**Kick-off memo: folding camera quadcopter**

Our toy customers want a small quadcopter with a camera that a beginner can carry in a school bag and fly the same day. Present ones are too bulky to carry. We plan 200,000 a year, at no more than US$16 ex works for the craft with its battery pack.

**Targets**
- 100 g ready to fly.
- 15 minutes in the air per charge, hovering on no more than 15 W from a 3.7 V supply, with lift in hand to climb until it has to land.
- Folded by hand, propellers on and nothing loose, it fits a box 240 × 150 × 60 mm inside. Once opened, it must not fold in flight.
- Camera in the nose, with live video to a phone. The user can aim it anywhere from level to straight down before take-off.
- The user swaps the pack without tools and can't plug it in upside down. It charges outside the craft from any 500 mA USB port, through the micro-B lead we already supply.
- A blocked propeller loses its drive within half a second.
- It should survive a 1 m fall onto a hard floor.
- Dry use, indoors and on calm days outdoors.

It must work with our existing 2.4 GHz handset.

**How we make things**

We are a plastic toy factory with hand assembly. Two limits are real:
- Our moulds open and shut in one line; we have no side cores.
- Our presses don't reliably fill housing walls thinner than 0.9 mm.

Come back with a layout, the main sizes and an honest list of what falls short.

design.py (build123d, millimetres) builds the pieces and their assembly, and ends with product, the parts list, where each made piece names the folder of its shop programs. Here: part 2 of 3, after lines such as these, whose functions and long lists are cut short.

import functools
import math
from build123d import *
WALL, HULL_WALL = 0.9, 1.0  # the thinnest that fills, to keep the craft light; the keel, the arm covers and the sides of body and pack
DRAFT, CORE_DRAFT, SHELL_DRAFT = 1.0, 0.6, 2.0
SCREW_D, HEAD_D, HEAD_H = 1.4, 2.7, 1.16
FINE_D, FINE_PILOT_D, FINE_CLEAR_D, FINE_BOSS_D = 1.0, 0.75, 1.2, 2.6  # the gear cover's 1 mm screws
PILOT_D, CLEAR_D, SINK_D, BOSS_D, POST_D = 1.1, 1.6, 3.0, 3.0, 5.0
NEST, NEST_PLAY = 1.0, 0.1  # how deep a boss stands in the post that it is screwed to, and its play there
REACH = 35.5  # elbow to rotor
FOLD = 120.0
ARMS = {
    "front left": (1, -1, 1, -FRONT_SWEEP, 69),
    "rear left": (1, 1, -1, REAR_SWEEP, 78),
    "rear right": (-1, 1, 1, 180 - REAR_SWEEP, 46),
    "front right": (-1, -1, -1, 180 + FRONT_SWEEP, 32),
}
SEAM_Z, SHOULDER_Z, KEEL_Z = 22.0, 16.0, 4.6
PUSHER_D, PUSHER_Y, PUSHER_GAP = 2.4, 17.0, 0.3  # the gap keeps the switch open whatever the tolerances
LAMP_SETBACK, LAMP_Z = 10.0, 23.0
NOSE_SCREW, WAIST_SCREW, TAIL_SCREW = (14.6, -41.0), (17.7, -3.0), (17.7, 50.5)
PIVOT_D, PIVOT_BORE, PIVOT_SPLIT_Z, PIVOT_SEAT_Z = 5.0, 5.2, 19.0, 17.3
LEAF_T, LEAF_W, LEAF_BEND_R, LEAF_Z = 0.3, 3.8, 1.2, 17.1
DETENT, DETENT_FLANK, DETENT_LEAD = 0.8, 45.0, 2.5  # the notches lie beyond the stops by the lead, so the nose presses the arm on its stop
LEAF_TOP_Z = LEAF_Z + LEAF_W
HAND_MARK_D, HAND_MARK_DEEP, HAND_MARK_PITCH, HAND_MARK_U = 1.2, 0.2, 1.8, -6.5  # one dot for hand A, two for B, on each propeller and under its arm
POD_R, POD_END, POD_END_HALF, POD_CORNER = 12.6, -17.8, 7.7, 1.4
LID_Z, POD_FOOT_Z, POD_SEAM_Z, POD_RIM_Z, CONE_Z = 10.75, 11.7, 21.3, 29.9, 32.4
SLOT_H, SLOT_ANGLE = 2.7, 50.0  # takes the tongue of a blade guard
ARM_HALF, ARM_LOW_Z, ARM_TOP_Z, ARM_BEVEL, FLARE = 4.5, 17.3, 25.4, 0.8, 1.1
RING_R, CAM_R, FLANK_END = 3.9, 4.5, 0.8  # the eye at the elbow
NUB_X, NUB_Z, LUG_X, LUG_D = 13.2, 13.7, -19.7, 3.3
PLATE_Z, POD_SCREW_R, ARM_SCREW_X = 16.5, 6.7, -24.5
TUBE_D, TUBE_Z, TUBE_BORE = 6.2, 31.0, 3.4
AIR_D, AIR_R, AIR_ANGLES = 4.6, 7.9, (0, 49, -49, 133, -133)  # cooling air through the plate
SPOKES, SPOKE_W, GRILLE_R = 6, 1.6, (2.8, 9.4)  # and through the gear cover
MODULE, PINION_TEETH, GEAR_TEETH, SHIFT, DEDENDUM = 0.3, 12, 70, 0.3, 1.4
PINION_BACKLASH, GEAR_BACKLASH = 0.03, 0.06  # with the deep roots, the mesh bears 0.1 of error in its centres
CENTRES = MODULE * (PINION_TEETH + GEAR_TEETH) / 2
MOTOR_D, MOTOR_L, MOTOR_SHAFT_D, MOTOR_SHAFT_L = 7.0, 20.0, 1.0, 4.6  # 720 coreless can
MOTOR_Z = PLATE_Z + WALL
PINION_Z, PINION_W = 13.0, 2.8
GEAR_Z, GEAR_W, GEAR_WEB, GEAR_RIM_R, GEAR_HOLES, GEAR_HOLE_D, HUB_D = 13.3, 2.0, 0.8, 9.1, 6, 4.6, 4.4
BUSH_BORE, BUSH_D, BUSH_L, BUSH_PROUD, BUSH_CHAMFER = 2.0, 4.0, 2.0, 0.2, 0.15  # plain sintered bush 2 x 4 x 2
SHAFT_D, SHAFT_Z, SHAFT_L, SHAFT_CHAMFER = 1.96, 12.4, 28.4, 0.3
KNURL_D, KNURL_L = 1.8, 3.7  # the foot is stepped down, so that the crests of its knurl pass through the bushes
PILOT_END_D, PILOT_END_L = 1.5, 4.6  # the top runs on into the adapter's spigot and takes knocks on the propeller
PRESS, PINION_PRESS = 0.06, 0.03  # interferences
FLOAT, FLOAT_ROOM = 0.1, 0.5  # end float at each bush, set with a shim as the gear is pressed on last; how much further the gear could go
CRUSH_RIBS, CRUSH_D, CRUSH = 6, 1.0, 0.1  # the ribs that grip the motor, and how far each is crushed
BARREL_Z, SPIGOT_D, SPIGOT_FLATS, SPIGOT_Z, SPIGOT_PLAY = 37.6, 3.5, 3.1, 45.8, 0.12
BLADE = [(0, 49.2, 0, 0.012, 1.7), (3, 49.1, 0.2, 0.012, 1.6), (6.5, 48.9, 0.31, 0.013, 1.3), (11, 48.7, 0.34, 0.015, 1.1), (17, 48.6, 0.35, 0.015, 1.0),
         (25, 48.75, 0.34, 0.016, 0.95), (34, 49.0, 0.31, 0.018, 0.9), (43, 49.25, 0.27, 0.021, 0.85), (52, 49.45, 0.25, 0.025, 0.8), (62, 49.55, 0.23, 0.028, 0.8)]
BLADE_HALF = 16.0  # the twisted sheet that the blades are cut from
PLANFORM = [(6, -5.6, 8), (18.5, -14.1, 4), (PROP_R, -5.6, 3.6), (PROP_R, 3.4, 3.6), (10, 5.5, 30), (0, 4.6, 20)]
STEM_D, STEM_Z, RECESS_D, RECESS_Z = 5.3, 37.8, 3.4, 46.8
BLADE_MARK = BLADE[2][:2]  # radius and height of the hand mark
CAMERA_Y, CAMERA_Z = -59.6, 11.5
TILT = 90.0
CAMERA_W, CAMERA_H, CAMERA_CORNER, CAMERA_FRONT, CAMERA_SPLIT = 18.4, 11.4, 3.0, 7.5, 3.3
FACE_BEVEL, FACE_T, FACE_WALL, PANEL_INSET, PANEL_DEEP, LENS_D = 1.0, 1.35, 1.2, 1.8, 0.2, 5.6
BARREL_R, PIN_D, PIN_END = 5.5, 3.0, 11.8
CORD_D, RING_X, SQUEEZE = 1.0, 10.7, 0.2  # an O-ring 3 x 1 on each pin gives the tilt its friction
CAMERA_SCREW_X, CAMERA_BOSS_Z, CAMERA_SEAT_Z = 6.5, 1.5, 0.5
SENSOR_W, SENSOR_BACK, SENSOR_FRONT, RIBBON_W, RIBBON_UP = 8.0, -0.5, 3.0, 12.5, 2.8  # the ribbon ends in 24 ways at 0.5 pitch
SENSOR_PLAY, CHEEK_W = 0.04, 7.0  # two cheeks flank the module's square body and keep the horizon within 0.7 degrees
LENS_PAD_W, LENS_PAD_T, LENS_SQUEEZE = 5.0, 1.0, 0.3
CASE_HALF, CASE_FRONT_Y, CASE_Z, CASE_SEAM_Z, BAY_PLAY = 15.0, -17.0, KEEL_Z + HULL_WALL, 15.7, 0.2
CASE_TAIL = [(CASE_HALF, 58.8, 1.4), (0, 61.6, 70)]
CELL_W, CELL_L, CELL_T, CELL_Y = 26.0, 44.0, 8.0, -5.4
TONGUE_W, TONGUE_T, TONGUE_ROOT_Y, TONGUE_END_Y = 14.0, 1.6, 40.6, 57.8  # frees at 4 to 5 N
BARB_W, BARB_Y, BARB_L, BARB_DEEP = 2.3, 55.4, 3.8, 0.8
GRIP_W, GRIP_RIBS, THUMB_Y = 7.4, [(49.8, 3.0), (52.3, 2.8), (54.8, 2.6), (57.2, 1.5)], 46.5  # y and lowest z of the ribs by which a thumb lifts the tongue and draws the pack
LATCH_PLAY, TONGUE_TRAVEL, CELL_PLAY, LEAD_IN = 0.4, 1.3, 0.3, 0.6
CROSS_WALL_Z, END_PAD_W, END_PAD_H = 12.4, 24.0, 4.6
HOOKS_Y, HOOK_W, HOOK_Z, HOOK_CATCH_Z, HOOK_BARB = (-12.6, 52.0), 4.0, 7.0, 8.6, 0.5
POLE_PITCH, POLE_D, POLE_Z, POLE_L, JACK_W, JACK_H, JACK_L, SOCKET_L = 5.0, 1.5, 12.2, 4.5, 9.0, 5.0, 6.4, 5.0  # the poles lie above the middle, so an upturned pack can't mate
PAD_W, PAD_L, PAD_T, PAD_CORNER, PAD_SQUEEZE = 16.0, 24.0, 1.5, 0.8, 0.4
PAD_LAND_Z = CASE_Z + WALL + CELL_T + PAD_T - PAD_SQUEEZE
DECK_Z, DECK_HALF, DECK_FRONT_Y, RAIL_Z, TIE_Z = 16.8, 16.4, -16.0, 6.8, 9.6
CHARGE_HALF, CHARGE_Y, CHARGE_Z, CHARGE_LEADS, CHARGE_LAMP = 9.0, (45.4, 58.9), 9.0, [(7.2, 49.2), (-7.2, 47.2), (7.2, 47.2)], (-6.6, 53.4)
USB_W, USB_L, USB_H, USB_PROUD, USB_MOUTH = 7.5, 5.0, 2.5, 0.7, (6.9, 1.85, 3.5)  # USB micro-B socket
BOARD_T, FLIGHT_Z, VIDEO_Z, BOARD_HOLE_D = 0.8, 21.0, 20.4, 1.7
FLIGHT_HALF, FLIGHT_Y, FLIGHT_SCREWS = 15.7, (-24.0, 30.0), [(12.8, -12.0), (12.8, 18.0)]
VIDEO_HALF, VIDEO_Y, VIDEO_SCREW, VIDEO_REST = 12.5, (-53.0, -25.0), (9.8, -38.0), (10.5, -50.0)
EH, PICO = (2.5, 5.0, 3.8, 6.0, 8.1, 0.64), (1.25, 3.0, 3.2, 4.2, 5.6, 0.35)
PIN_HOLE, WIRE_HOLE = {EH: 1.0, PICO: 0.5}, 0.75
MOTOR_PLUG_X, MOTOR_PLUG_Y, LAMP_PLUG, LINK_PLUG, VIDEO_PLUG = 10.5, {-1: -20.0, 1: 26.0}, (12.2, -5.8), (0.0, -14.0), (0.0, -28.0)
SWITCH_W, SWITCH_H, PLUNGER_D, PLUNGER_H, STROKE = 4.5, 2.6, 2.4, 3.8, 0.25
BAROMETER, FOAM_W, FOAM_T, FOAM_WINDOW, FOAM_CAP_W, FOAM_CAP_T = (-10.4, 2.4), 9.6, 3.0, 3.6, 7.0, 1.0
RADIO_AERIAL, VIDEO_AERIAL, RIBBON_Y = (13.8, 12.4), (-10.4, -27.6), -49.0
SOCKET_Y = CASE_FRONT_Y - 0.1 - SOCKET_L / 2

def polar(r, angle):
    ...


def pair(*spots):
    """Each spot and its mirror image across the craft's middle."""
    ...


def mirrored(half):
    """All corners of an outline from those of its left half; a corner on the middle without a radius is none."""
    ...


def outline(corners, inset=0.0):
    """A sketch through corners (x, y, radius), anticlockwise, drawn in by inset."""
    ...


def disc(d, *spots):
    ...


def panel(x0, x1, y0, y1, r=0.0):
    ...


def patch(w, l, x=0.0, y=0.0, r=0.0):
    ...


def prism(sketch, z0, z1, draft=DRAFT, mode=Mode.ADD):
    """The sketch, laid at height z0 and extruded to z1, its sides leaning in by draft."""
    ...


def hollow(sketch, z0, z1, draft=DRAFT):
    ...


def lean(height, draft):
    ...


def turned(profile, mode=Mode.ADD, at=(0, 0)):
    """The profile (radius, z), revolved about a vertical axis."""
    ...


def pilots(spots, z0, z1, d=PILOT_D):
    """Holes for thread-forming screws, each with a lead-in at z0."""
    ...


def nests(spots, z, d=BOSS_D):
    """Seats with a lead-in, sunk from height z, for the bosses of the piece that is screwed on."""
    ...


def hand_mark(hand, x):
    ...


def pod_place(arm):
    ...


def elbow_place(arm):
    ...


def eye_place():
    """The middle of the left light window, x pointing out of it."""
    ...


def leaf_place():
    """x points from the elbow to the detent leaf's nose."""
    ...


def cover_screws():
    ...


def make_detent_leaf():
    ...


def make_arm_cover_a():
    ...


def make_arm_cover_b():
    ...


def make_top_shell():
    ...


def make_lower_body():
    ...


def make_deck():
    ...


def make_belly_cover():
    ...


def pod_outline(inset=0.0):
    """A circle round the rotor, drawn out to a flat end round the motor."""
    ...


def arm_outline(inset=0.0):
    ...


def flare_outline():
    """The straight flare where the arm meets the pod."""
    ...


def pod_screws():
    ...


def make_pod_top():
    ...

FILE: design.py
@functools.cache
def pod_base_recesses():
    """What is sunk into the pod base from below: gear chamber, screw heads, lower bush seat and the shaft's way."""
    with BuildPart(mode=Mode.PRIVATE) as recesses:
        prism(pod_outline(WALL), POD_FOOT_Z, PLATE_Z, CORE_DRAFT)
        prism(disc(SINK_D + 0.1, *pod_screws()), PLATE_Z, POD_SEAM_Z - WALL)
        prism(disc(SINK_D + 0.05, (ARM_SCREW_X, 0)), ARM_LOW_Z, POD_SEAM_Z - NEST - WALL)
        seat, r = PLATE_Z + BUSH_L - BUSH_PROUD, (BUSH_D - PRESS) / 2
        turned([(0, PLATE_Z), (r + 0.2, PLATE_Z), (r, PLATE_Z + 0.3), (r, seat), (TUBE_BORE / 2, seat),
                (TUBE_BORE / 2 - 0.14, TUBE_Z - BUSH_L + BUSH_PROUD), (0, TUBE_Z - BUSH_L + BUSH_PROUD)])
    return recesses.part


def notch_outline():
    """A notch on +x, one flank of which the leaf's nose touches when the arm is at its stop."""
    nose = LEAF_BEND_R + LEAF_T
    apex = ((CAM_R - DETENT + nose) * polar(1, DETENT_FLANK - DETENT_LEAD)[1] - nose) / polar(1, DETENT_FLANK)[1] - 0.06
    corner = lambda x, side: (x, side * lean(x - apex, DETENT_FLANK), 0)
    return outline([corner(CAM_R - DETENT - 0.2, -1), corner(CAM_R + 0.3, -1), corner(CAM_R + 0.3, 1), corner(CAM_R - DETENT - 0.2, 1)])


def make_pod_base():
    floor_z = ARM_LOW_Z + WALL
    with BuildPart() as base:
        prism(pod_outline(), POD_FOOT_Z, POD_SEAM_Z, CORE_DRAFT)
        prism(disc(FINE_BOSS_D, (NUB_X, 0)), POD_FOOT_Z, NUB_Z)
        # lower half of the arm, with the cover's lug under it
        prism(arm_outline(), ARM_LOW_Z, POD_SEAM_Z, CORE_DRAFT)
        prism(flare_outline(), ARM_LOW_Z, POD_SEAM_Z, CORE_DRAFT)
        prism(flare_outline(), ARM_LOW_Z, POD_FOOT_Z)
        prism(disc(LUG_D, (LUG_X, 0)), ARM_LOW_Z, POD_FOOT_Z)
        hollow(pod_outline(WALL + 0.1), POD_SEAM_Z, MOTOR_Z, CORE_DRAFT)
        hollow(arm_outline(WALL + 0.05), POD_SEAM_Z, floor_z, CORE_DRAFT)
        # the eye, with a notch for the detent in each position
        prism(disc(2 * CAM_R, (-REACH, 0)), ARM_LOW_Z, POD_SEAM_Z, CORE_DRAFT)
        for side in (1, -1):
            hollow(Location((-REACH, 0), 180 + side * (FOLD / 2 + DETENT_LEAD)) * notch_outline(), POD_SEAM_Z, ARM_LOW_Z, CORE_DRAFT)
        turned([(0, ARM_LOW_Z), (PIVOT_BORE / 2 - 0.04, ARM_LOW_Z), (PIVOT_BORE / 2, POD_SEAM_Z), (0, POD_SEAM_Z)], Mode.SUBTRACT, (-REACH, 0))
        prism(disc(POST_D + 0.1, (ARM_SCREW_X, 0)), floor_z, POD_SEAM_Z)
        nests([(ARM_SCREW_X, 0)], POD_SEAM_Z)
        # bearing tube, motor socket, screw posts, and the guides of a guard's tongue
        prism(disc(TUBE_D), MOTOR_Z, TUBE_Z, CORE_DRAFT)
        seat, r = TUBE_Z - BUSH_L + BUSH_PROUD, (BUSH_D - PRESS) / 2
        turned([(0, seat), (r, seat), (r, TUBE_Z - 0.3), (r + 0.15, TUBE_Z), (0, TUBE_Z)], Mode.SUBTRACT)
        prism(disc(MOTOR_D + 2.1, (-CENTRES, 0)), MOTOR_Z, POD_SEAM_Z - 0.3)
        bore = MOTOR_D / 2 + 0.05
        turned([(0, PLATE_Z), (2.5, PLATE_Z), (2.5, MOTOR_Z), (bore, MOTOR_Z), (bore, MOTOR_Z + 2.8), (bore + 0.15, POD_SEAM_Z), (0, POD_SEAM_Z)], Mode.SUBTRACT, (-CENTRES, 0))
        ribs = [polar((MOTOR_D + CRUSH_D) / 2 - CRUSH, 360 * k / CRUSH_RIBS) for k in range(CRUSH_RIBS)]
        prism(Pos(-CENTRES, 0) * disc(CRUSH_D, *ribs), MOTOR_Z, MOTOR_Z + 2.6, 0)
        prism(disc(POST_D + 0.1, *pod_screws()), MOTOR_Z, POD_SEAM_Z)
        for angle, reach in ((90, POD_SCREW_R - 2), (270, POD_SCREW_R - 2), (180, CENTRES - MOTOR_D / 2 - 0.4)):  # ribs that brace the tube
            prism(Rot(0, 0, angle) * panel(TUBE_D / 2 - 0.5, reach, -0.55, 0.55), MOTOR_Z, POD_SEAM_Z - 0.6, CORE_DRAFT)
        for side in (1, -1):
            prism(Rot(0, 0, side * SLOT_ANGLE / 2) * panel(8.0, POD_R - WALL - 0.3, -0.55, 0.55), MOTOR_Z, POD_SEAM_Z + SLOT_H - 0.6, CORE_DRAFT)
            prism(Rot(0, 0, side * SLOT_ANGLE / 2) * panel(POD_R - 2, POD_R - 0.6, -0.5, 0.5), MOTOR_Z, POD_SEAM_Z - 0.2, CORE_DRAFT)
        add(pod_base_recesses(), mode=Mode.SUBTRACT)
        hollow(disc(AIR_D, *[polar(AIR_R, angle) for angle in AIR_ANGLES]), MOTOR_Z, PLATE_Z, 0)
        hollow(disc(CLEAR_D, *pod_screws(), (ARM_SCREW_X, 0)), POD_SEAM_Z, POD_SEAM_Z - NEST - WALL, 0)
        pilots([(NUB_X, 0)], POD_FOOT_Z, NUB_Z, FINE_PILOT_D)
        pilots([(LUG_X, 0)], POD_FOOT_Z, NUB_Z + 0.8, FINE_PILOT_D)
    return base.part


def make_gear_cover():
    with BuildSketch(mode=Mode.PRIVATE) as plate:
        add(pod_outline())
        add(disc(FINE_BOSS_D + 0.4, (NUB_X, 0)))
        add(panel(LUG_X - LUG_D / 2, POD_END + 2, -LUG_D / 2, LUG_D / 2, LUG_D / 2 - 0.1))
        add(disc(FINE_CLEAR_D, (NUB_X, 0), (LUG_X, 0)), mode=Mode.SUBTRACT)
    with BuildSketch(mode=Mode.PRIVATE) as lip:
        add(pod_outline(WALL + 0.1))
        add(panel(POD_END, POD_END + WALL + 4.5, -POD_R, POD_R), mode=Mode.INTERSECT)
        add(panel(POD_END + 2 * WALL + 0.2, 0, -POD_END_HALF + 1.6, POD_END_HALF - 1.6), mode=Mode.SUBTRACT)
    with BuildSketch(mode=Mode.PRIVATE) as grille:
        Circle(GRILLE_R[1])
        Circle(GRILLE_R[0], mode=Mode.SUBTRACT)
        with PolarLocations(GRILLE_R[1] / 2, SPOKES):
            Rectangle(GRILLE_R[1] + 1, SPOKE_W, mode=Mode.SUBTRACT)
        fillet(grille.vertices(), 0.6)
    with BuildPart() as cover:
        prism(plate.sketch, POD_FOOT_Z, LID_Z, 0)
        prism(lip.sketch, POD_FOOT_Z, POD_FOOT_Z + 0.8, 0)
        hollow(grille.sketch, POD_FOOT_Z, LID_Z, 0)
    return cover.part


# ---------------------------------------------------------------- drive


def toothed(teeth, shift, backlash):
    """A 20 degree involute wheel with a tooth on +x, thinned by its share of the backlash."""
    pitch = MODULE * teeth / 2
    base, tip, root = pitch * math.cos(math.radians(20)), pitch + MODULE * (1 + shift), pitch - MODULE * (DEDENDUM - shift)
    involute = lambda r: math.tan(math.acos(min(base / r, 1))) - math.acos(min(base / r, 1))
    thick = MODULE * (math.pi / 2 + 2 * shift * math.tan(math.radians(20))) - backlash
    half = lambda r: math.degrees(thick / (2 * pitch) + involute(pitch) - involute(r))
    with BuildSketch(mode=Mode.PRIVATE) as wheel:
        with BuildLine():
            edges = []
            for k in range(teeth):
                at = lambda r, side, k=k: polar(r, 360 * k / teeth + side * half(r))
                middle = (root + 1.4 * tip) / 2.4
                edges += [Edge.make_three_point_arc(*(at(r, side) for r in (root, middle, tip))) for side in (-1, 1)]
                edges += [Edge.make_line(at(tip, -1), at(tip, 1)), Edge.make_line(at(root, 1), at(root, -1, k + 1))]
            add(edges)
        make_face()
    return wheel.sketch


def make_gear():
    web, hub_top, bore = GEAR_Z + (GEAR_W - GEAR_WEB) / 2, PLATE_Z - BUSH_PROUD - FLOAT, (KNURL_D - PRESS) / 2
    with BuildPart() as gear:
        prism(toothed(GEAR_TEETH, -SHIFT, GEAR_BACKLASH), GEAR_Z, GEAR_Z + GEAR_W, 0)
        hollow(disc(2 * GEAR_RIM_R), GEAR_Z, web, 5)
        hollow(disc(2 * GEAR_RIM_R), GEAR_Z + GEAR_W, web + GEAR_WEB, 5)
        prism(disc(HUB_D), web, SHAFT_Z)
        prism(disc(HUB_D), web, hub_top)
        hollow(disc(GEAR_HOLE_D, *[polar(POD_SCREW_R, 90 + 360 * k / GEAR_HOLES) for k in range(GEAR_HOLES)]), web, web + GEAR_WEB, 0)
        turned([(0, SHAFT_Z), (bore, SHAFT_Z), (bore, hub_top - FLOAT_ROOM - 0.3), (bore + 0.2, hub_top - FLOAT_ROOM), (bore + 0.2, hub_top), (0, hub_top)], Mode.SUBTRACT)
    return gear.part


def make_pinion():
    bore = (MOTOR_SHAFT_D - PINION_PRESS) / 2
    with BuildPart() as pinion:
        prism(toothed(PINION_TEETH, SHIFT, PINION_BACKLASH), 0, PINION_W, 0)
        turned([(0, 0), (bore, 0), (bore, PINION_W - 0.3), (bore + 0.12, PINION_W), (0, PINION_W)], Mode.SUBTRACT)
    return pinion.part


def shaft_profile():
    r, c, neck = SHAFT_D / 2, SHAFT_CHAMFER, SHAFT_L - PILOT_END_L
    return [(0, 0), ((KNURL_D - c) / 2, 0), (KNURL_D / 2, c), (KNURL_D / 2, KNURL_L), (r, KNURL_L + 0.15), (r, neck - 0.4), (PILOT_END_D / 2, neck),
            (PILOT_END_D / 2, SHAFT_L - c), ((PILOT_END_D - c) / 2, SHAFT_L), (0, SHAFT_L)]


def make_shaft():
    with BuildPart() as shaft:
        turned(shaft_profile())
    return shaft.part


def make_bush():
    r, bore, c = BUSH_D / 2, BUSH_BORE / 2, BUSH_CHAMFER
    with BuildPart() as bush:
        turned([(bore, c), (bore + c, 0), (r - c, 0), (r, c), (r, BUSH_L - c), (r - c, BUSH_L), (bore + c, BUSH_L), (bore, BUSH_L - c)])
    return bush.part


def flatted(z0, z1, grow=0.0):
    """The adapter's spigot with its two driving flats."""
    with BuildPart(mode=Mode.PRIVATE) as spigot:
        prism(disc(SPIGOT_D + grow), z0, z1, CORE_DRAFT)
        prism(patch(2 * SPIGOT_D, SPIGOT_FLATS + grow), z0, z1, CORE_DRAFT, Mode.INTERSECT)
    return spigot.part


def make_adapter():
    foot, bore, narrow = TUBE_Z + BUSH_PROUD + FLOAT, (SHAFT_D - PRESS) / 2, (PILOT_END_D - PRESS) / 2
    end, neck = SHAFT_Z + SHAFT_L, SHAFT_Z + SHAFT_L - PILOT_END_L
    with BuildPart() as adapter:
        prism(disc(HUB_D), BARREL_Z, foot)
        add(flatted(BARREL_Z, SPIGOT_Z))
        turned([(SPIGOT_D / 2 - 0.35, SPIGOT_Z), (SPIGOT_D / 2 + 0.15, SPIGOT_Z - 0.9), (SPIGOT_D / 2 + 0.15, SPIGOT_Z)], Mode.SUBTRACT)
        turned([(0, foot), (bore + 0.2, foot), (bore, foot + 0.3), (bore, neck - 0.2), (narrow, neck + 0.2), (narrow, end), (0, end)], Mode.SUBTRACT)
        pilots([(0, 0)], SPIGOT_Z, end)
    return adapter.part


@functools.cache
def blade_sheet(upper=0.0, lower=1.0):
    """The twisted, cambered sheet of both blades, between two shares of its thickness."""
    sections = []
    for r, z, slope, curve, t in [(-r, z, -slope, curve, t) for r, z, slope, curve, t in BLADE[:0:-1]] + BLADE:
        ends = [(v, z + slope * v - curve * v * v) for v in (-BLADE_HALF, BLADE_HALF)]
        line = lambda share: [(v, h - share * t) for v, h in (ends[0], (0, z + curve * BLADE_HALF**2), ends[1])]
        with BuildSketch(Plane.YZ.offset(r), mode=Mode.PRIVATE) as section:
            with BuildLine():
                Bezier(*line(upper))
                Line(line(upper)[2], line(lower)[2])
                Bezier(*line(lower)[::-1])
                Line(line(lower)[0], line(upper)[0])
            make_face()
        sections.append(section.sketch)
    return loft(sections, mode=Mode.PRIVATE)


def make_propeller(hand):
    top = BLADE[0][1]
    with BuildPart() as propeller:
        prism(outline(PLANFORM[:-1] + [(-x, -y, r) for x, y, r in PLANFORM[:-1]]), STEM_Z, top + 3, 0)
        add(blade_sheet(), mode=Mode.INTERSECT)
        prism(disc(STEM_D), top - 1.0, STEM_Z, CORE_DRAFT)
        add(flatted(BARREL_Z, SPIGOT_Z, SPIGOT_PLAY), mode=Mode.SUBTRACT)
        hollow(disc(RECESS_D + 0.1), top + 1, RECESS_Z)
        hollow(disc(CLEAR_D - 0.1), RECESS_Z, SPIGOT_Z, 0)
        hollow(hand_mark(hand, BLADE_MARK[0]), top + 1, BLADE_MARK[1] - HAND_MARK_DEEP, 0)
        if hand > 0:
            mirror(about=Plane.XZ, mode=Mode.REPLACE)
    return propeller.part


def make_propeller_a():
    return make_propeller(1)


def make_propeller_b():
    return make_propeller(-1)


def make_motor():
    """Coreless can, shaft end down, with the two solder tabs on its brush cap."""
    with BuildPart() as motor:
        r = MOTOR_D / 2
        turned([(0, 2), (0.52, 2), (0.52, -0.5), (1.5, -0.5), (1.5, 0), (r - 0.3, 0), (r, 0.3), (r, MOTOR_L - 0.3), (r - 0.3, MOTOR_L), (0, MOTOR_L)])
        hollow(disc(MOTOR_SHAFT_D + 0.04), 0, MOTOR_L - 2, 0)
        for angle in (135, 225):
            prism(Rot(0, 0, angle) * panel(r - 1, r + 0.5, -0.4, 0.4), MOTOR_L - 0.9, MOTOR_L - 0.5, 0)
    return motor.part


def make_motor_shaft():
    with BuildPart() as shaft:
        prism(disc(MOTOR_SHAFT_D), -MOTOR_SHAFT_L, MOTOR_L - 2.05, 0)
    return shaft.part


# ---------------------------------------------------------------- camera


def camera_outline(inset=0.0):
    return patch(CAMERA_W - 2 * inset, CAMERA_H - 2 * inset, r=CAMERA_CORNER - inset)


def make_camera_face():
    bevel_z, back = CAMERA_FRONT - FACE_BEVEL, CAMERA_FRONT - FACE_T
    with BuildPart() as face:
        prism(camera_outline(), CAMERA_SPLIT, bevel_z)
        prism(camera_outline(lean(bevel_z - CAMERA_SPLIT, DRAFT)), bevel_z, CAMERA_FRONT, 40)
        hollow(camera_outline(PANEL_INSET), CAMERA_FRONT, CAMERA_FRONT - PANEL_DEEP, 20)
        hollow(camera_outline(FACE_WALL), CAMERA_SPLIT, back)
        prism(disc(BOSS_D + 0.2, *pair((CAMERA_SCREW_X, 0))), back, CAMERA_BOSS_Z, CORE_DRAFT)
        for side in (1, -1):
            prism(patch(1.6, 2.4, side * (CAMERA_SCREW_X + 1.1), 0), back, CAMERA_SPLIT + 0.1)
            # ribs that seat the lens module and reach into the back
            prism(patch(4.0, 1.3, 0, side * (LENS_D / 2 + 0.85)), back, SENSOR_FRONT)
            prism(patch(4.0, 1.2, 0, side * (CAMERA_H / 2 - 1.1)), back, CAMERA_SPLIT + 0.1)
        hollow(disc(LENS_D + 0.1), CAMERA_FRONT, back, 0)
        pilots(pair((CAMERA_SCREW_X, 0)), CAMERA_BOSS_Z, back - 0.1)
    return face.part


@functools.cache
def camera_barrel(inset=0.0):
    """The round back of the camera, or with inset the room in it."""
    with BuildPart(mode=Mode.PRIVATE) as barrel:
        prism(camera_outline(inset), 0, -BARREL_R - 1)
        with Locations((0, 0, 0.1)):
            Cylinder(BARREL_R - inset, 2 * CAMERA_W, rotation=(0, 90, 0), mode=Mode.INTERSECT)
    return barrel.part


@functools.cache
def camera_recesses():
    with BuildPart(mode=Mode.PRIVATE) as recesses:
        prism(disc(SINK_D + 0.1, *pair((CAMERA_SCREW_X, 0))), -BARREL_R, CAMERA_SEAT_Z)
        prism(patch(RIBBON_W + 0.5, 1.1, 0, RIBBON_UP), -BARREL_R, -1.5)
    return recesses.part


def make_camera_back():
    with BuildPart(mode=Mode.PRIVATE) as inside:
        prism(disc(POST_D + 0.05, *pair((CAMERA_SCREW_X, 0))), -BARREL_R, CAMERA_BOSS_Z, CORE_DRAFT)
        for side in (1, -1):  # the cheeks that clock the lens module, each with a lead-in
            near = SENSOR_W / 2 + SENSOR_PLAY - lean(BARREL_R, CORE_DRAFT)
            prism(panel(-CHEEK_W / 2, CHEEK_W / 2, side * near, side * CAMERA_H), -BARREL_R, CAMERA_BOSS_Z, CORE_DRAFT)
            prism(panel(0.1 - CHEEK_W / 2, CHEEK_W / 2 - 0.1, side * (near + 0.1), side * CAMERA_H), CAMERA_BOSS_Z, SENSOR_FRONT - 0.2, 20)
        for y in (1.4, -1.4):  # ribs that press the foam pad on the lens module
            prism(patch(2 * CAMERA_SCREW_X, 1.1, 0, y), -BARREL_R, SENSOR_BACK - LENS_PAD_T + LENS_SQUEEZE, CORE_DRAFT)
        with BuildPart(mode=Mode.INTERSECT):
            add(camera_barrel(WALL / 2))
            prism(camera_outline(WALL / 2), 0, CAMERA_SPLIT)
    with BuildPart() as back:
        prism(camera_outline(), 0, CAMERA_SPLIT)
        add(camera_barrel())
        hollow(camera_outline(WALL + 0.15), CAMERA_SPLIT, 0, CORE_DRAFT)
        add(camera_barrel(WALL + 0.2), mode=Mode.SUBTRACT)
        add(inside.part)
        for side in (1, -1):
            with Locations((side * (PIN_END + CAMERA_W / 2 - 0.5) / 2, 0, 0)):
                Cylinder(PIN_D / 2, PIN_END - CAMERA_W / 2 + 0.5, rotation=(0, 90, 0))
        add(camera_recesses(), mode=Mode.SUBTRACT)
        hollow(disc(CLEAR_D, *pair((CAMERA_SCREW_X, 0))), CAMERA_SEAT_Z, CAMERA_BOSS_Z, 0)
    return back.part


def make_lens_pad():
    with BuildPart() as pad:
        prism(patch(LENS_PAD_W, LENS_PAD_W, r=PAD_CORNER), 0, LENS_PAD_T, 0)
    return pad.part


def make_friction_ring():
    with BuildPart() as ring:
        Torus((PIN_D + CORD_D) / 2, CORD_D / 2)
    return ring.part


def make_lens_module():
    front = CAMERA_FRONT - 0.4
    with BuildPart() as module:
        prism(patch(SENSOR_W, SENSOR_W), SENSOR_BACK, SENSOR_FRONT, 0)
        turned([(0, SENSOR_FRONT), (LENS_D / 2, SENSOR_FRONT), (LENS_D / 2, front - 0.2), (LENS_D / 2 - 0.2, front), (1.6, front), (0.9, front - 0.6), (0, front - 0.4)])
    return module.part


# ---------------------------------------------------------------- battery


def case_outline(inset=0.0):
    return outline(mirrored([(0, CASE_FRONT_Y, 0), (CASE_HALF, CASE_FRONT_Y, 1.4), *CASE_TAIL]), inset)


@functools.cache
def catch_windows():
    """Where the lid's hooks catch in the tray's walls."""
    with BuildPart(mode=Mode.PRIVATE) as windows:
        for x, y in pair(*[(CASE_HALF, y) for y in HOOKS_Y]):
            prism(patch(2.7, HOOK_W + 0.6, x, y), CASE_Z, HOOK_CATCH_Z + 0.03)
    return windows.part


def jack_notch():
    return panel(-JACK_W / 2 - 0.2, JACK_W / 2 + 0.2, CASE_FRONT_Y - 1, CASE_FRONT_Y + 2)


def charge_outline(play=0.0):
    return panel(-CHARGE_HALF - play, CHARGE_HALF + play, CHARGE_Y[0] - play, CHARGE_Y[1] + play, 1.5)


def latch_studs():
    return pair((TONGUE_W / 2 - 0.9, TONGUE_END_Y - 0.9))

def usb_notch():
    return panel(-USB_W / 2 - 0.3, USB_W / 2 + 0.3, CHARGE_Y[1] - 0.3, CASE_TAIL[-1][1])


def case_lead_in(z, way):
    """Bevels the pack's front edge at height z; way is 1 where the pack lies above it."""
    with BuildSketch(Plane.YZ, mode=Mode.PRIVATE) as wedge:
        Polygon((CASE_FRONT_Y - 0.2, z), (CASE_FRONT_Y + 1.5 * LEAD_IN, z), (CASE_FRONT_Y - 0.2, z + way * (LEAD_IN + 0.1)), align=None)
    extrude(wedge.sketch, CASE_HALF + 1, both=True, mode=Mode.SUBTRACT)


PAD_WALL_Y = CELL_Y - PAD_T + PAD_SQUEEZE  # the face of the cross wall that the end pad sticks to


def make_battery_tray():
    floor_z, jack_z, board_top = CASE_Z + WALL, POLE_Z - JACK_H / 2, CHARGE_Z + BOARD_T
    cell_end, wide, slot_x = CELL_Y + CELL_L + 0.05, CASE_HALF - WALL / 2, TONGUE_W / 2 + 1
    with BuildPart() as tray:
        prism(case_outline(), CASE_SEAM_Z, CASE_Z, CORE_DRAFT)
        hollow(case_outline(HULL_WALL), CASE_SEAM_Z, floor_z, CORE_DRAFT)
        prism(panel(1.5 - wide, wide - 1.5, CASE_FRONT_Y + 0.5, CASE_FRONT_Y + 1.7), floor_z, floor_z + 0.4)
        case_lead_in(CASE_Z, 1)
        hollow(jack_notch(), CASE_SEAM_Z, jack_z)
        hollow(usb_notch(), CASE_SEAM_Z, board_top - 0.2)
        add(catch_windows(), mode=Mode.SUBTRACT)
        # cross walls take the cell by its whole ends; the front one has a notch for the leads
        for y0, y1 in ((PAD_WALL_Y - WALL - 0.2, PAD_WALL_Y), (cell_end, cell_end + WALL + 0.2)):
            prism(panel(-wide, wide, y0, y1), floor_z, CROSS_WALL_Z, CORE_DRAFT)
        hollow(patch(POLE_PITCH + 2.2, 3, 0, PAD_WALL_Y), CROSS_WALL_Z, POLE_Z - 0.9)
        for side in (1, -1):
            # ribs behind the jack's flange, under the jack, and beside the cell
            prism(panel(side * (JACK_W / 2 + 0.2), side * (JACK_W / 2 + 1.25), CASE_FRONT_Y + 2.2, PAD_WALL_Y - 0.5), floor_z, CROSS_WALL_Z - 0.1, CORE_DRAFT)
            prism(panel(side * 1.4, side * 2.6, CASE_FRONT_Y + 0.6, CASE_FRONT_Y + JACK_L), floor_z, jack_z)
            for share in (0.2, 0.8):
                prism(patch(1.2, 1.1, side * (CELL_W / 2 + CELL_PLAY + 0.6), CELL_Y + share * CELL_L), floor_z, POLE_Z, CORE_DRAFT)
            # the charge board's seats; the struts to the cross wall take the push of the plug
            prism(panel(side * slot_x, side * (slot_x + 1.2), cell_end + 0.5, CHARGE_Y[0]), floor_z, board_top, CORE_DRAFT)
            for y0, y1 in ((CHARGE_Y[0] - 0.6, CHARGE_Y[0] + 2.4), (CHARGE_Y[1] - 2.4, CHARGE_Y[1] + 0.1)):
                prism(panel(side * (slot_x + 0.05), side * (CHARGE_HALF + 1.3), y0, y1), floor_z, board_top + 0.4, CORE_DRAFT)
        hollow(charge_outline(0.1), board_top + 0.4, CHARGE_Z)
        # the latch: a tongue in the floor with two barbs, a ribbed grip, and two studs that meet the charge board before it is overbent
        prism(panel(-slot_x - 0.5, slot_x + 0.5, cell_end + 0.5, TONGUE_ROOT_Y), floor_z, CASE_Z + TONGUE_T, 0)
        prism(panel(-TONGUE_W / 2, TONGUE_W / 2, TONGUE_ROOT_Y, TONGUE_END_Y), floor_z, CASE_Z + TONGUE_T, 0)
        with BuildSketch(mode=Mode.PRIVATE) as slot:
            add(panel(-slot_x + 0.05, slot_x - 0.05, TONGUE_ROOT_Y, TONGUE_END_Y + 1))
            add(panel(-TONGUE_W / 2, TONGUE_W / 2, TONGUE_ROOT_Y, TONGUE_END_Y), mode=Mode.SUBTRACT)
        hollow(slot.sketch, floor_z, CASE_Z, 0)
        for side in (1, -1):
            with BuildSketch(Plane.YZ.offset(side * (TONGUE_W - BARB_W) / 2), mode=Mode.PRIVATE) as barb:
                Polygon((BARB_Y - BARB_L, CASE_Z), (BARB_Y - 1.2, CASE_Z - BARB_DEEP), (BARB_Y, CASE_Z - BARB_DEEP), (BARB_Y, CASE_Z), align=None)
            extrude(barb.sketch, BARB_W / 2, both=True)
        for y, z in GRIP_RIBS:
            prism(patch(GRIP_W, WALL + 0.15, 0, y, 0.4), CASE_Z, z)
        prism(disc(1.4, *latch_studs()), CASE_Z + TONGUE_T, CHARGE_Z - TONGUE_TRAVEL)
    return tray.part


HOOK_X = CASE_HALF - HULL_WALL - 0.15  # outer face of the lid's hooks


@functools.cache
def hook_windows():
    """Notches in the lid's edge over the barbs, which free them in the mould."""
    with BuildPart(mode=Mode.PRIVATE) as windows:
        for x, y in pair(*[(HOOK_X + 0.9, y) for y in HOOKS_Y]):
            prism(patch(2.0, HOOK_W + 0.4, x, y), CASE_SEAM_Z + WALL, HOOK_CATCH_Z, CORE_DRAFT)
    return windows.part


def make_battery_lid():
    with BuildPart(mode=Mode.PRIVATE) as hook:
        with BuildSketch(Plane.XZ):
            inner = HOOK_X - WALL
            Polygon((inner - 0.2, CASE_SEAM_Z), (inner - 0.05, HOOK_Z), (HOOK_X - 0.1, HOOK_Z), (HOOK_X + HOOK_BARB, HOOK_CATCH_Z - 0.4), (HOOK_X + HOOK_BARB, CASE_SEAM_Z), align=None)
        extrude(amount=HOOK_W, both=True)
        prism(patch(6, HOOK_W, HOOK_X, 0), CASE_SEAM_Z, HOOK_Z, CORE_DRAFT, Mode.INTERSECT)
    with BuildPart() as lid:
        prism(case_outline(), CASE_SEAM_Z, CASE_SEAM_Z + WALL, 5)
        add([Location((0, y, 0), (0, 0, turn)) * hook.part for y in HOOKS_Y for turn in (0, 180)])
        add(hook_windows(), mode=Mode.SUBTRACT)
        case_lead_in(CASE_SEAM_Z + WALL + 0.1, -1)
        hollow(disc(1.5, CHARGE_LAMP), CASE_SEAM_Z + WALL, CASE_SEAM_Z, 0)
        prism(panel(-JACK_W / 2, JACK_W / 2, CASE_FRONT_Y + 0.05, CASE_FRONT_Y + 1.1), CASE_SEAM_Z, POLE_Z + JACK_H / 2)
        for side in (1, -1):
            prism(panel(side * (CASE_HALF - HULL_WALL - 1.1), side * (CASE_HALF - HULL_WALL - 0.08), CELL_Y + 16, CELL_Y + CELL_L - 16), CASE_SEAM_Z, CASE_SEAM_Z - 1.1)
        prism(patch(PAD_W + 0.4, PAD_L + 0.4, 0, CELL_Y + CELL_L / 2, PAD_CORNER), CASE_SEAM_Z, PAD_LAND_Z)
        # posts that keep the charge board down, and the tab over its socket
        prism(disc(1.6, *latch_studs(), (0, CHARGE_Y[0] + 0.7)), CASE_SEAM_Z, CHARGE_Z + BOARD_T)
        prism(case_outline(0.05) & panel(-USB_W / 2 - 0.1, USB_W / 2 + 0.1, CHARGE_Y[1] + 0.3, CASE_TAIL[-1][1]), CASE_SEAM_Z, CHARGE_Z + BOARD_T + USB_H + 0.2)
    return lid.part


def make_cell():
    with BuildPart() as cell:
        Box(CELL_W, CELL_L, CELL_T, align=(Align.CENTER, Align.MIN, Align.MIN))
        fillet(cell.edges().filter_by(Axis.Y), 1.5)
    return cell.part


def make_cell_pad():
    with BuildPart() as pad:
        prism(patch(PAD_W, PAD_L, r=PAD_CORNER), 0, PAD_T, 0)
    return pad.part


def make_end_pad():
    with BuildPart() as pad:
        prism(patch(END_PAD_W, END_PAD_H, r=PAD_CORNER), 0, PAD_T, 0)
    return pad.part


def make_charge_board():
    with BuildPart() as board:
        prism(charge_outline(), 0, BOARD_T, 0)
        hollow(disc(WIRE_HOLE, *CHARGE_LEADS), 0, BOARD_T, 0)
    return board.part


def make_charge_socket():
    """USB micro-B; its mouth is at y = 0 and faces +y."""
    wide, high, deep = USB_MOUTH
    section = lambda w, h: [(x, USB_H / 2 + z) for x, z in ((w / 2, h / 2), (-w / 2, h / 2), (-w / 2, -0.1 * h), (0.75 - w / 2, -h / 2), (w / 2 - 0.75, -h / 2), (w / 2, -0.1 * h))]
    with BuildPart() as socket:
        for size, length, mode in (((USB_W, USB_H), USB_L, Mode.ADD), ((wide, high), deep, Mode.SUBTRACT)):
            with BuildSketch(Plane.XZ):
                Polygon(*section(*size), align=None)
            extrude(amount=length, mode=mode)
        prism(panel(-2.5, 2.5, -deep, -0.8), USB_H / 2, USB_H / 2 + 0.6, 0)
    return socket.part


def make_battery_jack():
    """Two sleeves in a flanged block; its mouth is at y = 0."""
    with BuildPart() as jack:
        Box(JACK_W, JACK_L, JACK_H, align=(Align.CENTER, Align.MIN, Align.CENTER))
        with Locations((0, 1.05, 0)):
            Box(JACK_W + 2.4, 1.05, JACK_H, align=(Align.CENTER, Align.MIN, Align.CENTER))
        with Locations(*[(x, 0, 0) for x, _ in pair((POLE_PITCH / 2, 0))]):
            Cylinder(POLE_D / 2, 2 * POLE_L + 0.6, rotation=(90, 0, 0), mode=Mode.SUBTRACT)
    return jack.part


def make_battery_socket():
    """Hangs under the flight board by its two legs; its pins point to the tail."""
    with BuildPart() as socket:
        prism(patch(JACK_W + 1, SOCKET_L - 0.2), FLIGHT_Z, POLE_Z - JACK_H / 2, 0)
        prism(disc(POLE_D, *pair((POLE_PITCH / 2, 0))), FLIGHT_Z, FLIGHT_Z + 2, 0)
        with Locations(*[(x, (SOCKET_L + POLE_L) / 2 - 0.1, POLE_Z) for x, _ in pair((POLE_PITCH / 2, 0))]):
            Cylinder(POLE_D / 2, POLE_L, rotation=(90, 0, 0))
    return socket.part


# ---------------------------------------------------------------- boards and their fittings


def pins(kind, ways, at=(0, 0)):
    return [(at[0] + (k - (ways - 1) / 2) * kind[0], at[1]) for k in range(ways)]


def motor_plug(arm):
    return ARMS[arm][0] * MOTOR_PLUG_X, MOTOR_PLUG_Y[ARMS[arm][1]]


def make_flight_board():
    with BuildPart() as board:
        prism(panel(-FLIGHT_HALF, FLIGHT_HALF, *FLIGHT_Y, 1.5), 0, BOARD_T, 0)
        hollow(disc(BOARD_HOLE_D, *pair(*FLIGHT_SCREWS), *pair((POLE_PITCH / 2, SOCKET_Y))), 0, BOARD_T, 0)
        hollow(disc(PIN_HOLE[EH], *[p for arm in ARMS for p in pins(EH, 2, motor_plug(arm))]), 0, BOARD_T, 0)
        hollow(disc(WIRE_HOLE, RADIO_AERIAL), 0, BOARD_T, 0)
        hollow(disc(PIN_HOLE[PICO], *[p for at in pair(LAMP_PLUG) for p in pins(PICO, 2, at)], *pins(PICO, 3, LINK_PLUG)), 0, BOARD_T, 0)
    return board.part


def make_video_board():
    with BuildPart() as board:
        prism(panel(-VIDEO_HALF, VIDEO_HALF, *VIDEO_Y, 1.5), 0, BOARD_T, 0)
        hollow(disc(BOARD_HOLE_D, *pair(VIDEO_SCREW)), 0, BOARD_T, 0)
        hollow(disc(PIN_HOLE[PICO], *pins(PICO, 3, VIDEO_PLUG)), 0, BOARD_T, 0)
        hollow(disc(WIRE_HOLE, VIDEO_AERIAL), 0, BOARD_T, 0)
    return board.part


def plug_outline(kind, ways):
    """What goes into a socket, with its key."""
    pitch, more, wide = kind[:3]
    with BuildSketch(mode=Mode.PRIVATE) as sketch:
        Rectangle(pitch * (ways - 1) + more - 1, wide - 1)
        add(panel(-0.5, 0.5, 0, wide / 2))
    return sketch.sketch


def make_socket(kind, ways):
    pitch, more, wide, high, _, pin = kind
    with BuildPart() as socket:
        prism(patch(pitch * (ways - 1) + more, wide), 0, high, 0)
        hollow(plug_outline(kind, ways), high, 1, 0)
        prism(disc(pin, *pins(kind, ways)), -2.4, high - 1, 0)
    return socket.part


def make_plug(kind, ways):
    pitch, more, wide, high, mated, pin = kind
    with BuildPart() as plug:
        prism(plug_outline(kind, ways), 1, high, 0)
        prism(patch(pitch * (ways - 1) + more, wide - 0.6), high, mated, 0)
        hollow(disc(pin, *pins(kind, ways)), 1, high - 0.8, 0)
    return plug.part


def make_switch():
    with BuildPart() as switch:
        prism(patch(SWITCH_W, SWITCH_W), 0, SWITCH_H, 0)
        hollow(disc(PLUNGER_D + 0.1), SWITCH_H, SWITCH_H - 1.5 - STROKE, 0)
    return switch.part


def make_plunger():
    with BuildPart() as plunger:
        prism(disc(PLUNGER_D), SWITCH_H - 1.5, PLUNGER_H, 0)
    return plunger.part


def make_barometer_pad():
    """A frame of open-cell foam: the sensor stands free in its window and breathes through its sides."""
    with BuildPart() as pad:
        prism(patch(FOAM_W, FOAM_W, r=PAD_CORNER), 0, FOAM_T, 0)
        hollow(patch(FOAM_WINDOW, FOAM_WINDOW, r=PAD_CORNER), 0, FOAM_T, 0)
    return pad.part


def make_barometer_cap():
    with BuildPart() as cap:
        prism(patch(FOAM_CAP_W, FOAM_CAP_W, r=PAD_CORNER), 0, FOAM_CAP_T, 0)
    return cap.part


def make_lamp():
    """T-1 lamp, 3 mm."""
    with BuildPart() as lamp:
        turned([(0, 0), (1.9, 0), (1.9, 1), (1.5, 1), (1.5, 3.66), (0, 3.66)])
        with Locations((0, 0, 3.66)):
            Sphere(1.5)
        prism(disc(0.5, (0, 1.25), (0, -1.25)), 0, -4, 0)
    return lamp.part


def make_screw(length, d=SCREW_D):
    size = d / SCREW_D
    r, head, high = d / 2, size * HEAD_D / 2, size * HEAD_H
    with BuildPart() as screw:
        turned([(0, -length), (0.1 * d, -length), (r, 0.8 * d - length), (r, 0), (head, 0), (head, 0.58 * high), (0.7 * head, high), (0, high)])
        for turn in (0, 90):
            hollow(Rot(0, 0, turn) * patch(1.1 * d, 0.25 * d), high, high / 2, 0)
    return screw.part


if __name__ == "__main__":
    up = Rot(180, 0, 0)  # a screw that is driven from below
    pods = [pod_place(arm) for arm in ARMS]
    motors = [place * Pos(-CENTRES, 0, MOTOR_Z) for place in pods]
    rotors = [Location(place.position, (0, 0, ARMS[arm][4])) for arm, place in zip(ARMS, pods)]
    elbows = [elbow_place(arm) for arm in ARMS]
    leaves = [place * Location((0, 0, LEAF_Z + LEAF_W / 2), (90 - 90 * ARMS[arm][2], 0, 0)) * leaf_place() for arm, place in zip(ARMS, elbows)]  # turned over for hand B
    camera = Location((0, CAMERA_Y, CAMERA_Z), (90, 0, 0))
    lamps = [Location((side * (at := (eye_place() * Pos(-LAMP_SETBACK, 0)).position).X, at.Y, LAMP_Z), (0, 0, -90 + side * (90 + eye_place().orientation.Z))) * Rot(0, 90, 0) for side in (1, -1)]
    flight_top, video_top, charge_top = FLIGHT_Z + BOARD_T, VIDEO_Z + BOARD_T, CHARGE_Z + BOARD_T
    motor_ports = [Location((*motor_plug(arm), flight_top), (0, 0, 90 + 90 * ARMS[arm][0])) for arm in ARMS]  # pin 1, the supply, outboard
    lamp_ports = [Pos(*at, flight_top) for at in pair(LAMP_PLUG)]
    link_ports = [Pos(*LINK_PLUG, flight_top), Pos(*VIDEO_PLUG, video_top)]

    cover_a, cover_b, pod_top, pod_base, gear_cover = make_arm_cover_a(), make_arm_cover_b(), make_pod_top(), make_pod_base(), make_gear_cover()
    motor, motor_shaft, pinion, gear, shaft, bush, adapter = make_motor(), make_motor_shaft(), make_pinion(), make_gear(), make_shaft(), make_bush(), make_adapter()
    propeller_a, propeller_b, lamp = make_propeller_a(), make_propeller_b(), make_lamp()
    motor_socket, motor_plug_body = make_socket(EH, 2), make_plug(EH, 2)
    lamp_socket, lamp_plug, link_socket, link_plug = make_socket(PICO, 2), make_plug(PICO, 2), make_socket(PICO, 3), make_plug(PICO, 3)
    screw_4, screw_5, screw_6, screw_7 = (make_screw(length) for length in (4, 5, 6, 7))
    screw_3, ring, leaf = make_screw(3, FINE_D), make_friction_ring(), make_detent_leaf()

    assembly = Compound(children=[
        Location() * make_lower_body(),  # Lower body-1
        Location() * make_top_shell(),  # Top shell-1
        Location() * make_deck(),  # Deck-1
        Location() * make_belly_cover(),  # Belly cover-1
        *[place * cover_a for place in elbows[0::2]],  # Arm cover A
        *[place * cover_b for place in elbows[1::2]],  # Arm cover B
        *[place * leaf for place in leaves],  # Detent leaf
        *[place * pod_base for place in pods],  # Pod base
        *[place * pod_top for place in pods],  # Pod top
        *[place * gear_cover for place in pods],  # Gear cover
        *[place * motor for place in motors],  # Motor
        *[place * motor_shaft for place in motors],  # Motor rotor
        *[place * Location((-CENTRES, 0, PINION_Z), (0, 0, 180 / PINION_TEETH)) * pinion for place in pods],  # Pinion
        *[place * gear for place in pods],  # Gear
        *[place * Pos(0, 0, SHAFT_Z) * shaft for place in pods],  # Rotor shaft
        *[place * seat * bush for place in pods for seat in (Pos(0, 0, PLATE_Z - BUSH_PROUD), Pos(0, 0, TUBE_Z + BUSH_PROUD) * up)],  # Bush
        *[place * adapter for place in rotors],  # Adapter
        *[place * propeller_a for place in rotors[0::2]],  # Propeller A
        *[place * propeller_b for place in rotors[1::2]],  # Propeller B
        camera * make_camera_face(),  # Camera face-1
        camera * make_camera_back(),  # Camera back-1
        camera * make_lens_module(),  # Lens module-1
        camera * Pos(0, 0, SENSOR_BACK - LENS_PAD_T) * make_lens_pad(),  # Lens pad-1
        *[camera * Location((x, 0, 0), (0, 90, 0)) * ring for x, _ in pair((RING_X, 0))],  # Friction ring
        Location() * make_battery_tray(),  # Battery tray-1
        Location() * make_battery_lid(),  # Battery lid-1
        Pos(0, CELL_Y, CASE_Z + WALL) * make_cell(),  # Cell-1
        Pos(0, CELL_Y + CELL_L / 2, PAD_LAND_Z - PAD_T) * make_cell_pad(),  # Cell pad-1
        Location((0, PAD_WALL_Y, CASE_Z + WALL + 0.2 + END_PAD_H / 2), (-90, 0, 0)) * make_end_pad(),  # End pad-1
        Pos(0, 0, CHARGE_Z) * make_charge_board(),  # Charge board-1
        Pos(0, CHARGE_Y[1] + USB_PROUD, charge_top) * make_charge_socket(),  # Charge socket-1
        Pos(0, CASE_FRONT_Y, POLE_Z) * make_battery_jack(),  # Battery jack-1
        Pos(0, SOCKET_Y, 0) * make_battery_socket(),  # Battery socket-1
        Pos(0, 0, FLIGHT_Z) * make_flight_board(),  # Flight board-1
        Pos(0, 0, VIDEO_Z) * make_video_board(),  # Video board-1
        Pos(0, PUSHER_Y, flight_top) * make_switch(),  # Power switch-1
        Pos(0, PUSHER_Y, flight_top) * make_plunger(),  # Switch plunger-1
        Pos(*BAROMETER, flight_top) * make_barometer_pad(),  # Barometer pad-1
        Pos(*BAROMETER, flight_top + FOAM_T) * make_barometer_cap(),  # Barometer cap-1
        *[place * motor_socket for place in motor_ports],  # Motor socket
        *[place * motor_plug_body for place in motor_ports],  # Motor plug
        *[place * lamp_socket for place in lamp_ports],  # Lamp socket
        *[place * lamp_plug for place in lamp_ports],  # Lamp plug
        *[place * link_socket for place in link_ports],  # Link socket
        *[place * link_plug for place in link_ports],  # Link plug
        *[place * lamp for place in lamps],  # Lamp
        *[place * Pos(x, 0, LID_Z) * up * screw_3 for place in pods for x in (NUB_X, LUG_X)],  # Cover screw
        *[place * Pos(*at, POD_SEAM_Z - WALL) * up * screw_4 for place in pods for at in pod_screws()],  # Pod screw
        *[place * Pos(ARM_SCREW_X, 0, POD_SEAM_Z - NEST - WALL) * up * screw_4 for place in pods],  # Arm screw
        *[place * Pos(0, 0, RECESS_Z) * screw_5 for place in rotors],  # Propeller screw
        *[place * Pos(0, 0, PIVOT_SEAT_Z) * up * screw_6 for place in elbows],  # Pivot screw
        *[Pos(*at, LEAF_TOP_Z - NEST - WALL) * up * screw_5 for at in cover_screws()],  # Root screw
        *[camera * Pos(*at, CAMERA_SEAT_Z) * up * screw_5 for at in pair((CAMERA_SCREW_X, 0))],  # Camera screw
        *[Pos(*at, z) * screw_4 for spots, z in ((FLIGHT_SCREWS, flight_top), ([VIDEO_SCREW], video_top)) for at in pair(*spots)],  # Board screw
        *[Pos(*at, DECK_Z - NEST - WALL) * up * screw_7 for at in pair(WAIST_SCREW, TAIL_SCREW)],  # Shell screw
        *[Pos(*at, SHOULDER_Z - WALL) * up * screw_7 for at in pair(NOSE_SCREW)],  # Nose screw
    ])

    black = "#1b1b1d plastic"
    moulded = lambda folder, material="ABS", finish=black: {"folder": folder, "material": material, "finish": finish}
    bought = lambda name, grams, finish, material="PA6": {"bought": name, "grams": grams, "finish": finish, "material": material}
    screw = lambda length, d=SCREW_D: {"bought": f"TAPPING {d:g}x{length}"}
    MOTOR_NAME = "coreless DC motor 720 with knurled shaft end, 3.7 V, 50,000 rpm free, 5.3 A and 3.5 mN m stalled"
    pieces = {
        "Lower body": moulded("lower_body"),
        "Top shell": moulded("top_shell"),
        "Deck": moulded("deck"),
        "Belly cover": moulded("belly_cover"),
        "Arm cover A": moulded("arm_cover_a"),
        "Arm cover B": moulded("arm_cover_b"),
        "Detent leaf": {"folder": "detent_leaf", "material": "stainless spring steel 301", "finish": "stainless steel", "flexible": True},
        "Pod base": moulded("pod_base"),
        "Pod top": moulded("pod_top"),
        "Gear cover": moulded("gear_cover"),
        "Motor": bought(MOTOR_NAME, 3.2, "nickel", "mild steel S235"),
        "Motor rotor": bought(MOTOR_NAME, 0.14, "steel", "stainless steel 420"),
        "Pinion": moulded("pinion", "PA6", "white plastic"),
        "Gear": moulded("gear", "acetal (POM)", "white plastic"),
        "Rotor shaft": {"folder": "rotor_shaft", "material": "stainless steel 304", "finish": "stainless steel"},
        "Bush": bought("plain bush 2 x 4 x 2, sintered bronze, oil-filled", 0.12, "bronze", "sintered bronze"),
        "Adapter": moulded("adapter", "acetal (POM)"),
        "Propeller A": moulded("propeller_a", "PP", "#303036 plastic"),
        "Propeller B": moulded("propeller_b", "PP", "#303036 plastic"),
        "Camera face": moulded("camera_face", finish="#c9cdd0 paint"),
        "Camera back": moulded("camera_back"),
        "Lens module": bought("camera module OV3660 with JPEG engine and core regulator, 8 x 8, 2.8 V, with 24-way ribbon", 0.5, "black plastic", "PC"),
        "Lens pad": {"folder": "lens_pad", "material": "foam", "finish": "black foam"},
        "Friction ring": {"bought": "ORING 3x1"},
        "Battery tray": moulded("battery_tray"),
        "Battery lid": moulded("battery_lid"),
        "Cell": bought("lithium polymer cell 802644, 3.7 V, 10 C, labelled 1800 mAh, with 10 A protection board and 10k thermistor", 18, "aluminium", "aluminium 1050-H14"),
        "Cell pad": {"folder": "cell_pad", "material": "foam", "finish": "black foam"},
        "End pad": {"folder": "end_pad", "material": "foam", "finish": "black foam"},
        "Charge board": {"folder": "charge_board", "material": "FR4", "finish": "green plastic"},
        "Charge socket": bought("USB micro-B connector, Molex 105017-0001, 5 V 1.8 A", 0.2, "nickel", "stainless steel 304"),
        "Battery jack": bought("battery connector, female, 2 poles, 10 A", 0.5, "black plastic"),
        "Battery socket": bought("battery connector, male, 2 poles, 10 A, for boards", 0.8, "black plastic"),
        "Flight board": {"folder": "flight_board", "material": "FR4", "finish": "green plastic"},
        "Video board": {"folder": "video_board", "material": "FR4", "finish": "green plastic"},
        "Power switch": bought("tactile switch 4.5 x 4.5 x 3.8, 12 V 50 mA", 0.1, "black plastic"),
        "Switch plunger": bought("tactile switch 4.5 x 4.5 x 3.8, 12 V 50 mA", 0.02, "black plastic"),
        "Barometer pad": {"folder": "barometer_pad", "material": "foam", "finish": "black foam"},
        "Barometer cap": {"folder": "barometer_cap", "material": "foam", "finish": "black foam"},
        "Motor socket": bought("JST EH connector, header B2B-EH-A, 2 poles, 3 A", 0.16, "white plastic"),
        "Motor plug": bought("JST EH connector, plug EHR-2, 2 poles, 3 A", 0.14, "white plastic"),
        "Lamp socket": bought("Molex PicoBlade connector, header 53047-0210, 2 poles, 1 A", 0.05, "white plastic"),
        "Lamp plug": bought("Molex PicoBlade connector, plug 51021-0200, 2 poles, 1 A", 0.04, "white plastic"),
        "Link socket": bought("Molex PicoBlade connector, header 53047-0310, 3 poles, 1 A", 0.07, "white plastic"),
        "Link plug": bought("Molex PicoBlade connector, plug 51021-0300, 3 poles, 1 A", 0.05, "white plastic"),
        "Lamp": {"bought": "LED 3", "finish": "clear"},
        "Cover screw": screw(3, FINE_D),
        "Pod screw": screw(4),
        "Arm screw": screw(4),
        "Propeller screw": screw(5),
        "Pivot screw": screw(6),
        "Root screw": screw(5),
        "Camera screw": screw(5),
        "Board screw": screw(4),
        "Shell screw": screw(7),
        "Nose screw": screw(7),
    }

    def spot(place, *at):
        return [round(v, 3) for v in (place * Pos(*at)).position]

    def way(place, *direction):
        return [round(v, 3) for v in (Rot(*place.orientation) * Pos(*direction)).position.normalized()]

    def copies(name, *numbers):
        return [f"{name}-{n}" for n in numbers]

    def put(names, come=(0, 0, 1), travel=12):
        return {"put": names if isinstance(names, list) else [names], "from": list(come), "travel": travel}

    def start(*names):
        return {"put": list(names)}

    def lead(d, colour, *through):
        return {"d": d, "finish": f"{colour} plastic", "through": [list(point) for point in through]}

    ABOVE, BELOW, AHEAD, BEHIND = (0, 0, 1), (0, 0, -1), (0, -1, 0), (0, 1, 0)
    RATIO, WIRE, MOTOR_WIRE, LATCH_LIFT, PARK = GEAR_TEETH / PINION_TEETH, 0.55, 0.6, 4.5, 12
    bodies = {
        "body": ["Lower body-1"],
        "camera": ["Camera face-1", "Camera back-1", "Lens module-1", "Lens pad-1", *copies("Friction ring", 1, 2), *copies("Camera screw", 1, 2)],
        "battery": ["Battery tray-1", "Battery lid-1", "Cell-1", "Cell pad-1", "End pad-1", "Charge board-1", "Charge socket-1", "Battery jack-1"],
        "plunger": ["Switch plunger-1"],
    }
    joins = [
        ["Battery lid-1", "Battery tray-1", "snap"],
        ["Cell pad-1", "Battery lid-1", "glue"],
        ["End pad-1", "Battery tray-1", "glue"],
        ["Charge socket-1", "Charge board-1", "solder"],
        ["Belly cover-1", "Lower body-1", "snap"],
        ["Barometer pad-1", "Flight board-1", "glue"],
        ["Barometer cap-1", "Barometer pad-1", "glue"],
        ["Lens pad-1", "Lens module-1", "glue"],
        *[[name, "Flight board-1", "solder"] for name in ["Battery socket-1", "Power switch-1", "Link socket-1", *copies("Motor socket", 1, 2, 3, 4), *copies("Lamp socket", 1, 2)]],
        ["Link socket-2", "Video board-1", "solder"],
        # The plugs are held by the friction locks of their housings
        *[[f"{kind} plug-{n}", f"{kind} socket-{n}", "press"] for kind, count in (("Motor", 4), ("Lamp", 2), ("Link", 2)) for n in range(1, count + 1)],
        *[[name, "Lower body-1", "glue"] for name in copies("Lamp", 1, 2)],
    ]
    joints = [
        {"name": "camera tilt", "type": "hinge", "on": "body", "moves": "camera", "at": [0, CAMERA_Y, CAMERA_Z], "axis": [1, 0, 0], "range": [0, TILT], "holds_by": ["Friction ring-1", "Lower body-1"]},
        {"name": "battery slide", "type": "slide", "on": "body", "moves": "battery", "at": [0, 0, POLE_Z], "axis": [0, 1, 0], "range": [0, 80], "comes_out": True,
         "after": {"battery latch": LATCH_LIFT}, "holds_by": ["Battery tray-1", "Lower body-1"]},
        # The button is a tab of the top shell that bends on its neck and pushes the plunger; only the plunger's stroke is listed
        {"name": "switch", "type": "slide", "on": "body", "moves": "plunger", "at": [0, PUSHER_Y, flight_top + SWITCH_H], "axis": [0, 0, -1], "range": [0, STROKE]},
    ]
    stops = [
        {"joint": "camera tilt", "at": 0, "between": ["Camera face-1", "Lower body-1"]},
        {"joint": "camera tilt", "at": TILT, "between": ["Camera back-1", "Belly cover-1"]},
        {"joint": "battery slide", "at": 0, "between": ["Battery tray-1", "Lower body-1"]},
    ]
    limbs = [
        {"name": "battery latch", "of": "Battery tray-1", "box": [[-TONGUE_W / 2 - 0.4, TONGUE_ROOT_Y + 0.2, 0], [TONGUE_W / 2 + 0.4, TONGUE_END_Y + 0.4, CHARGE_Z - 1]],
         "at": [0, TONGUE_ROOT_Y, CASE_Z + TONGUE_T / 2], "axis": [1, 0, 0], "range": [0, LATCH_LIFT]},
    ]
    couples, drives, bends, pod_steps, spin, folded = [], [], [], [], {}, {}

    # Supply: the cell gives VBAT, 3.7 V, 3.9 A in hover and 8.8 A at most, through its protection board, two 22 AWG leads and the battery connector.
    # Charging: 5 V 0.4 A from the pack's USB socket through the charge board and two leads; a third lead brings the cell's thermistor.
    # VSW, 3.7 V 0.4 A: VBAT behind the soft switch Q5 of the flight board, which the power button turns on; it feeds the lamps and the video board.
    # 3.0 V 30 mA: regulator U2, for controller U1, inertial sensor U3, barometer U4 and receiver U5 with its wire aerial.
    # Motors: each 1.8 A at full throttle on a fresh cell, from VBAT through a 3 A plug and two 28 AWG leads, switched low-side by Q1 to Q4 (5 A). There are no brakes or encoders.
    # U1 reads each motor's current on a 20 milliohm shunt and holds it to 2.1 A; a rotor that stays at that limit for 0.2 s is blocked, and all four are cut.
    # Lamps: 15 mA each from VSW, switched by Q7, on two leads each. Stop: the handset's stop key, or the power button, turns Q1 to Q4 off.
    # Video board: VSW, ground and a serial line on the three link leads; 3.3 V 250 mA for its Wi-Fi chip; 2.8 V 100 mA to the lens module on the ribbon.
    # The lens module compresses its own video: 640 x 480 at 25 frames a second is 25 kB a frame and 5 Mbit/s.
    cables = []
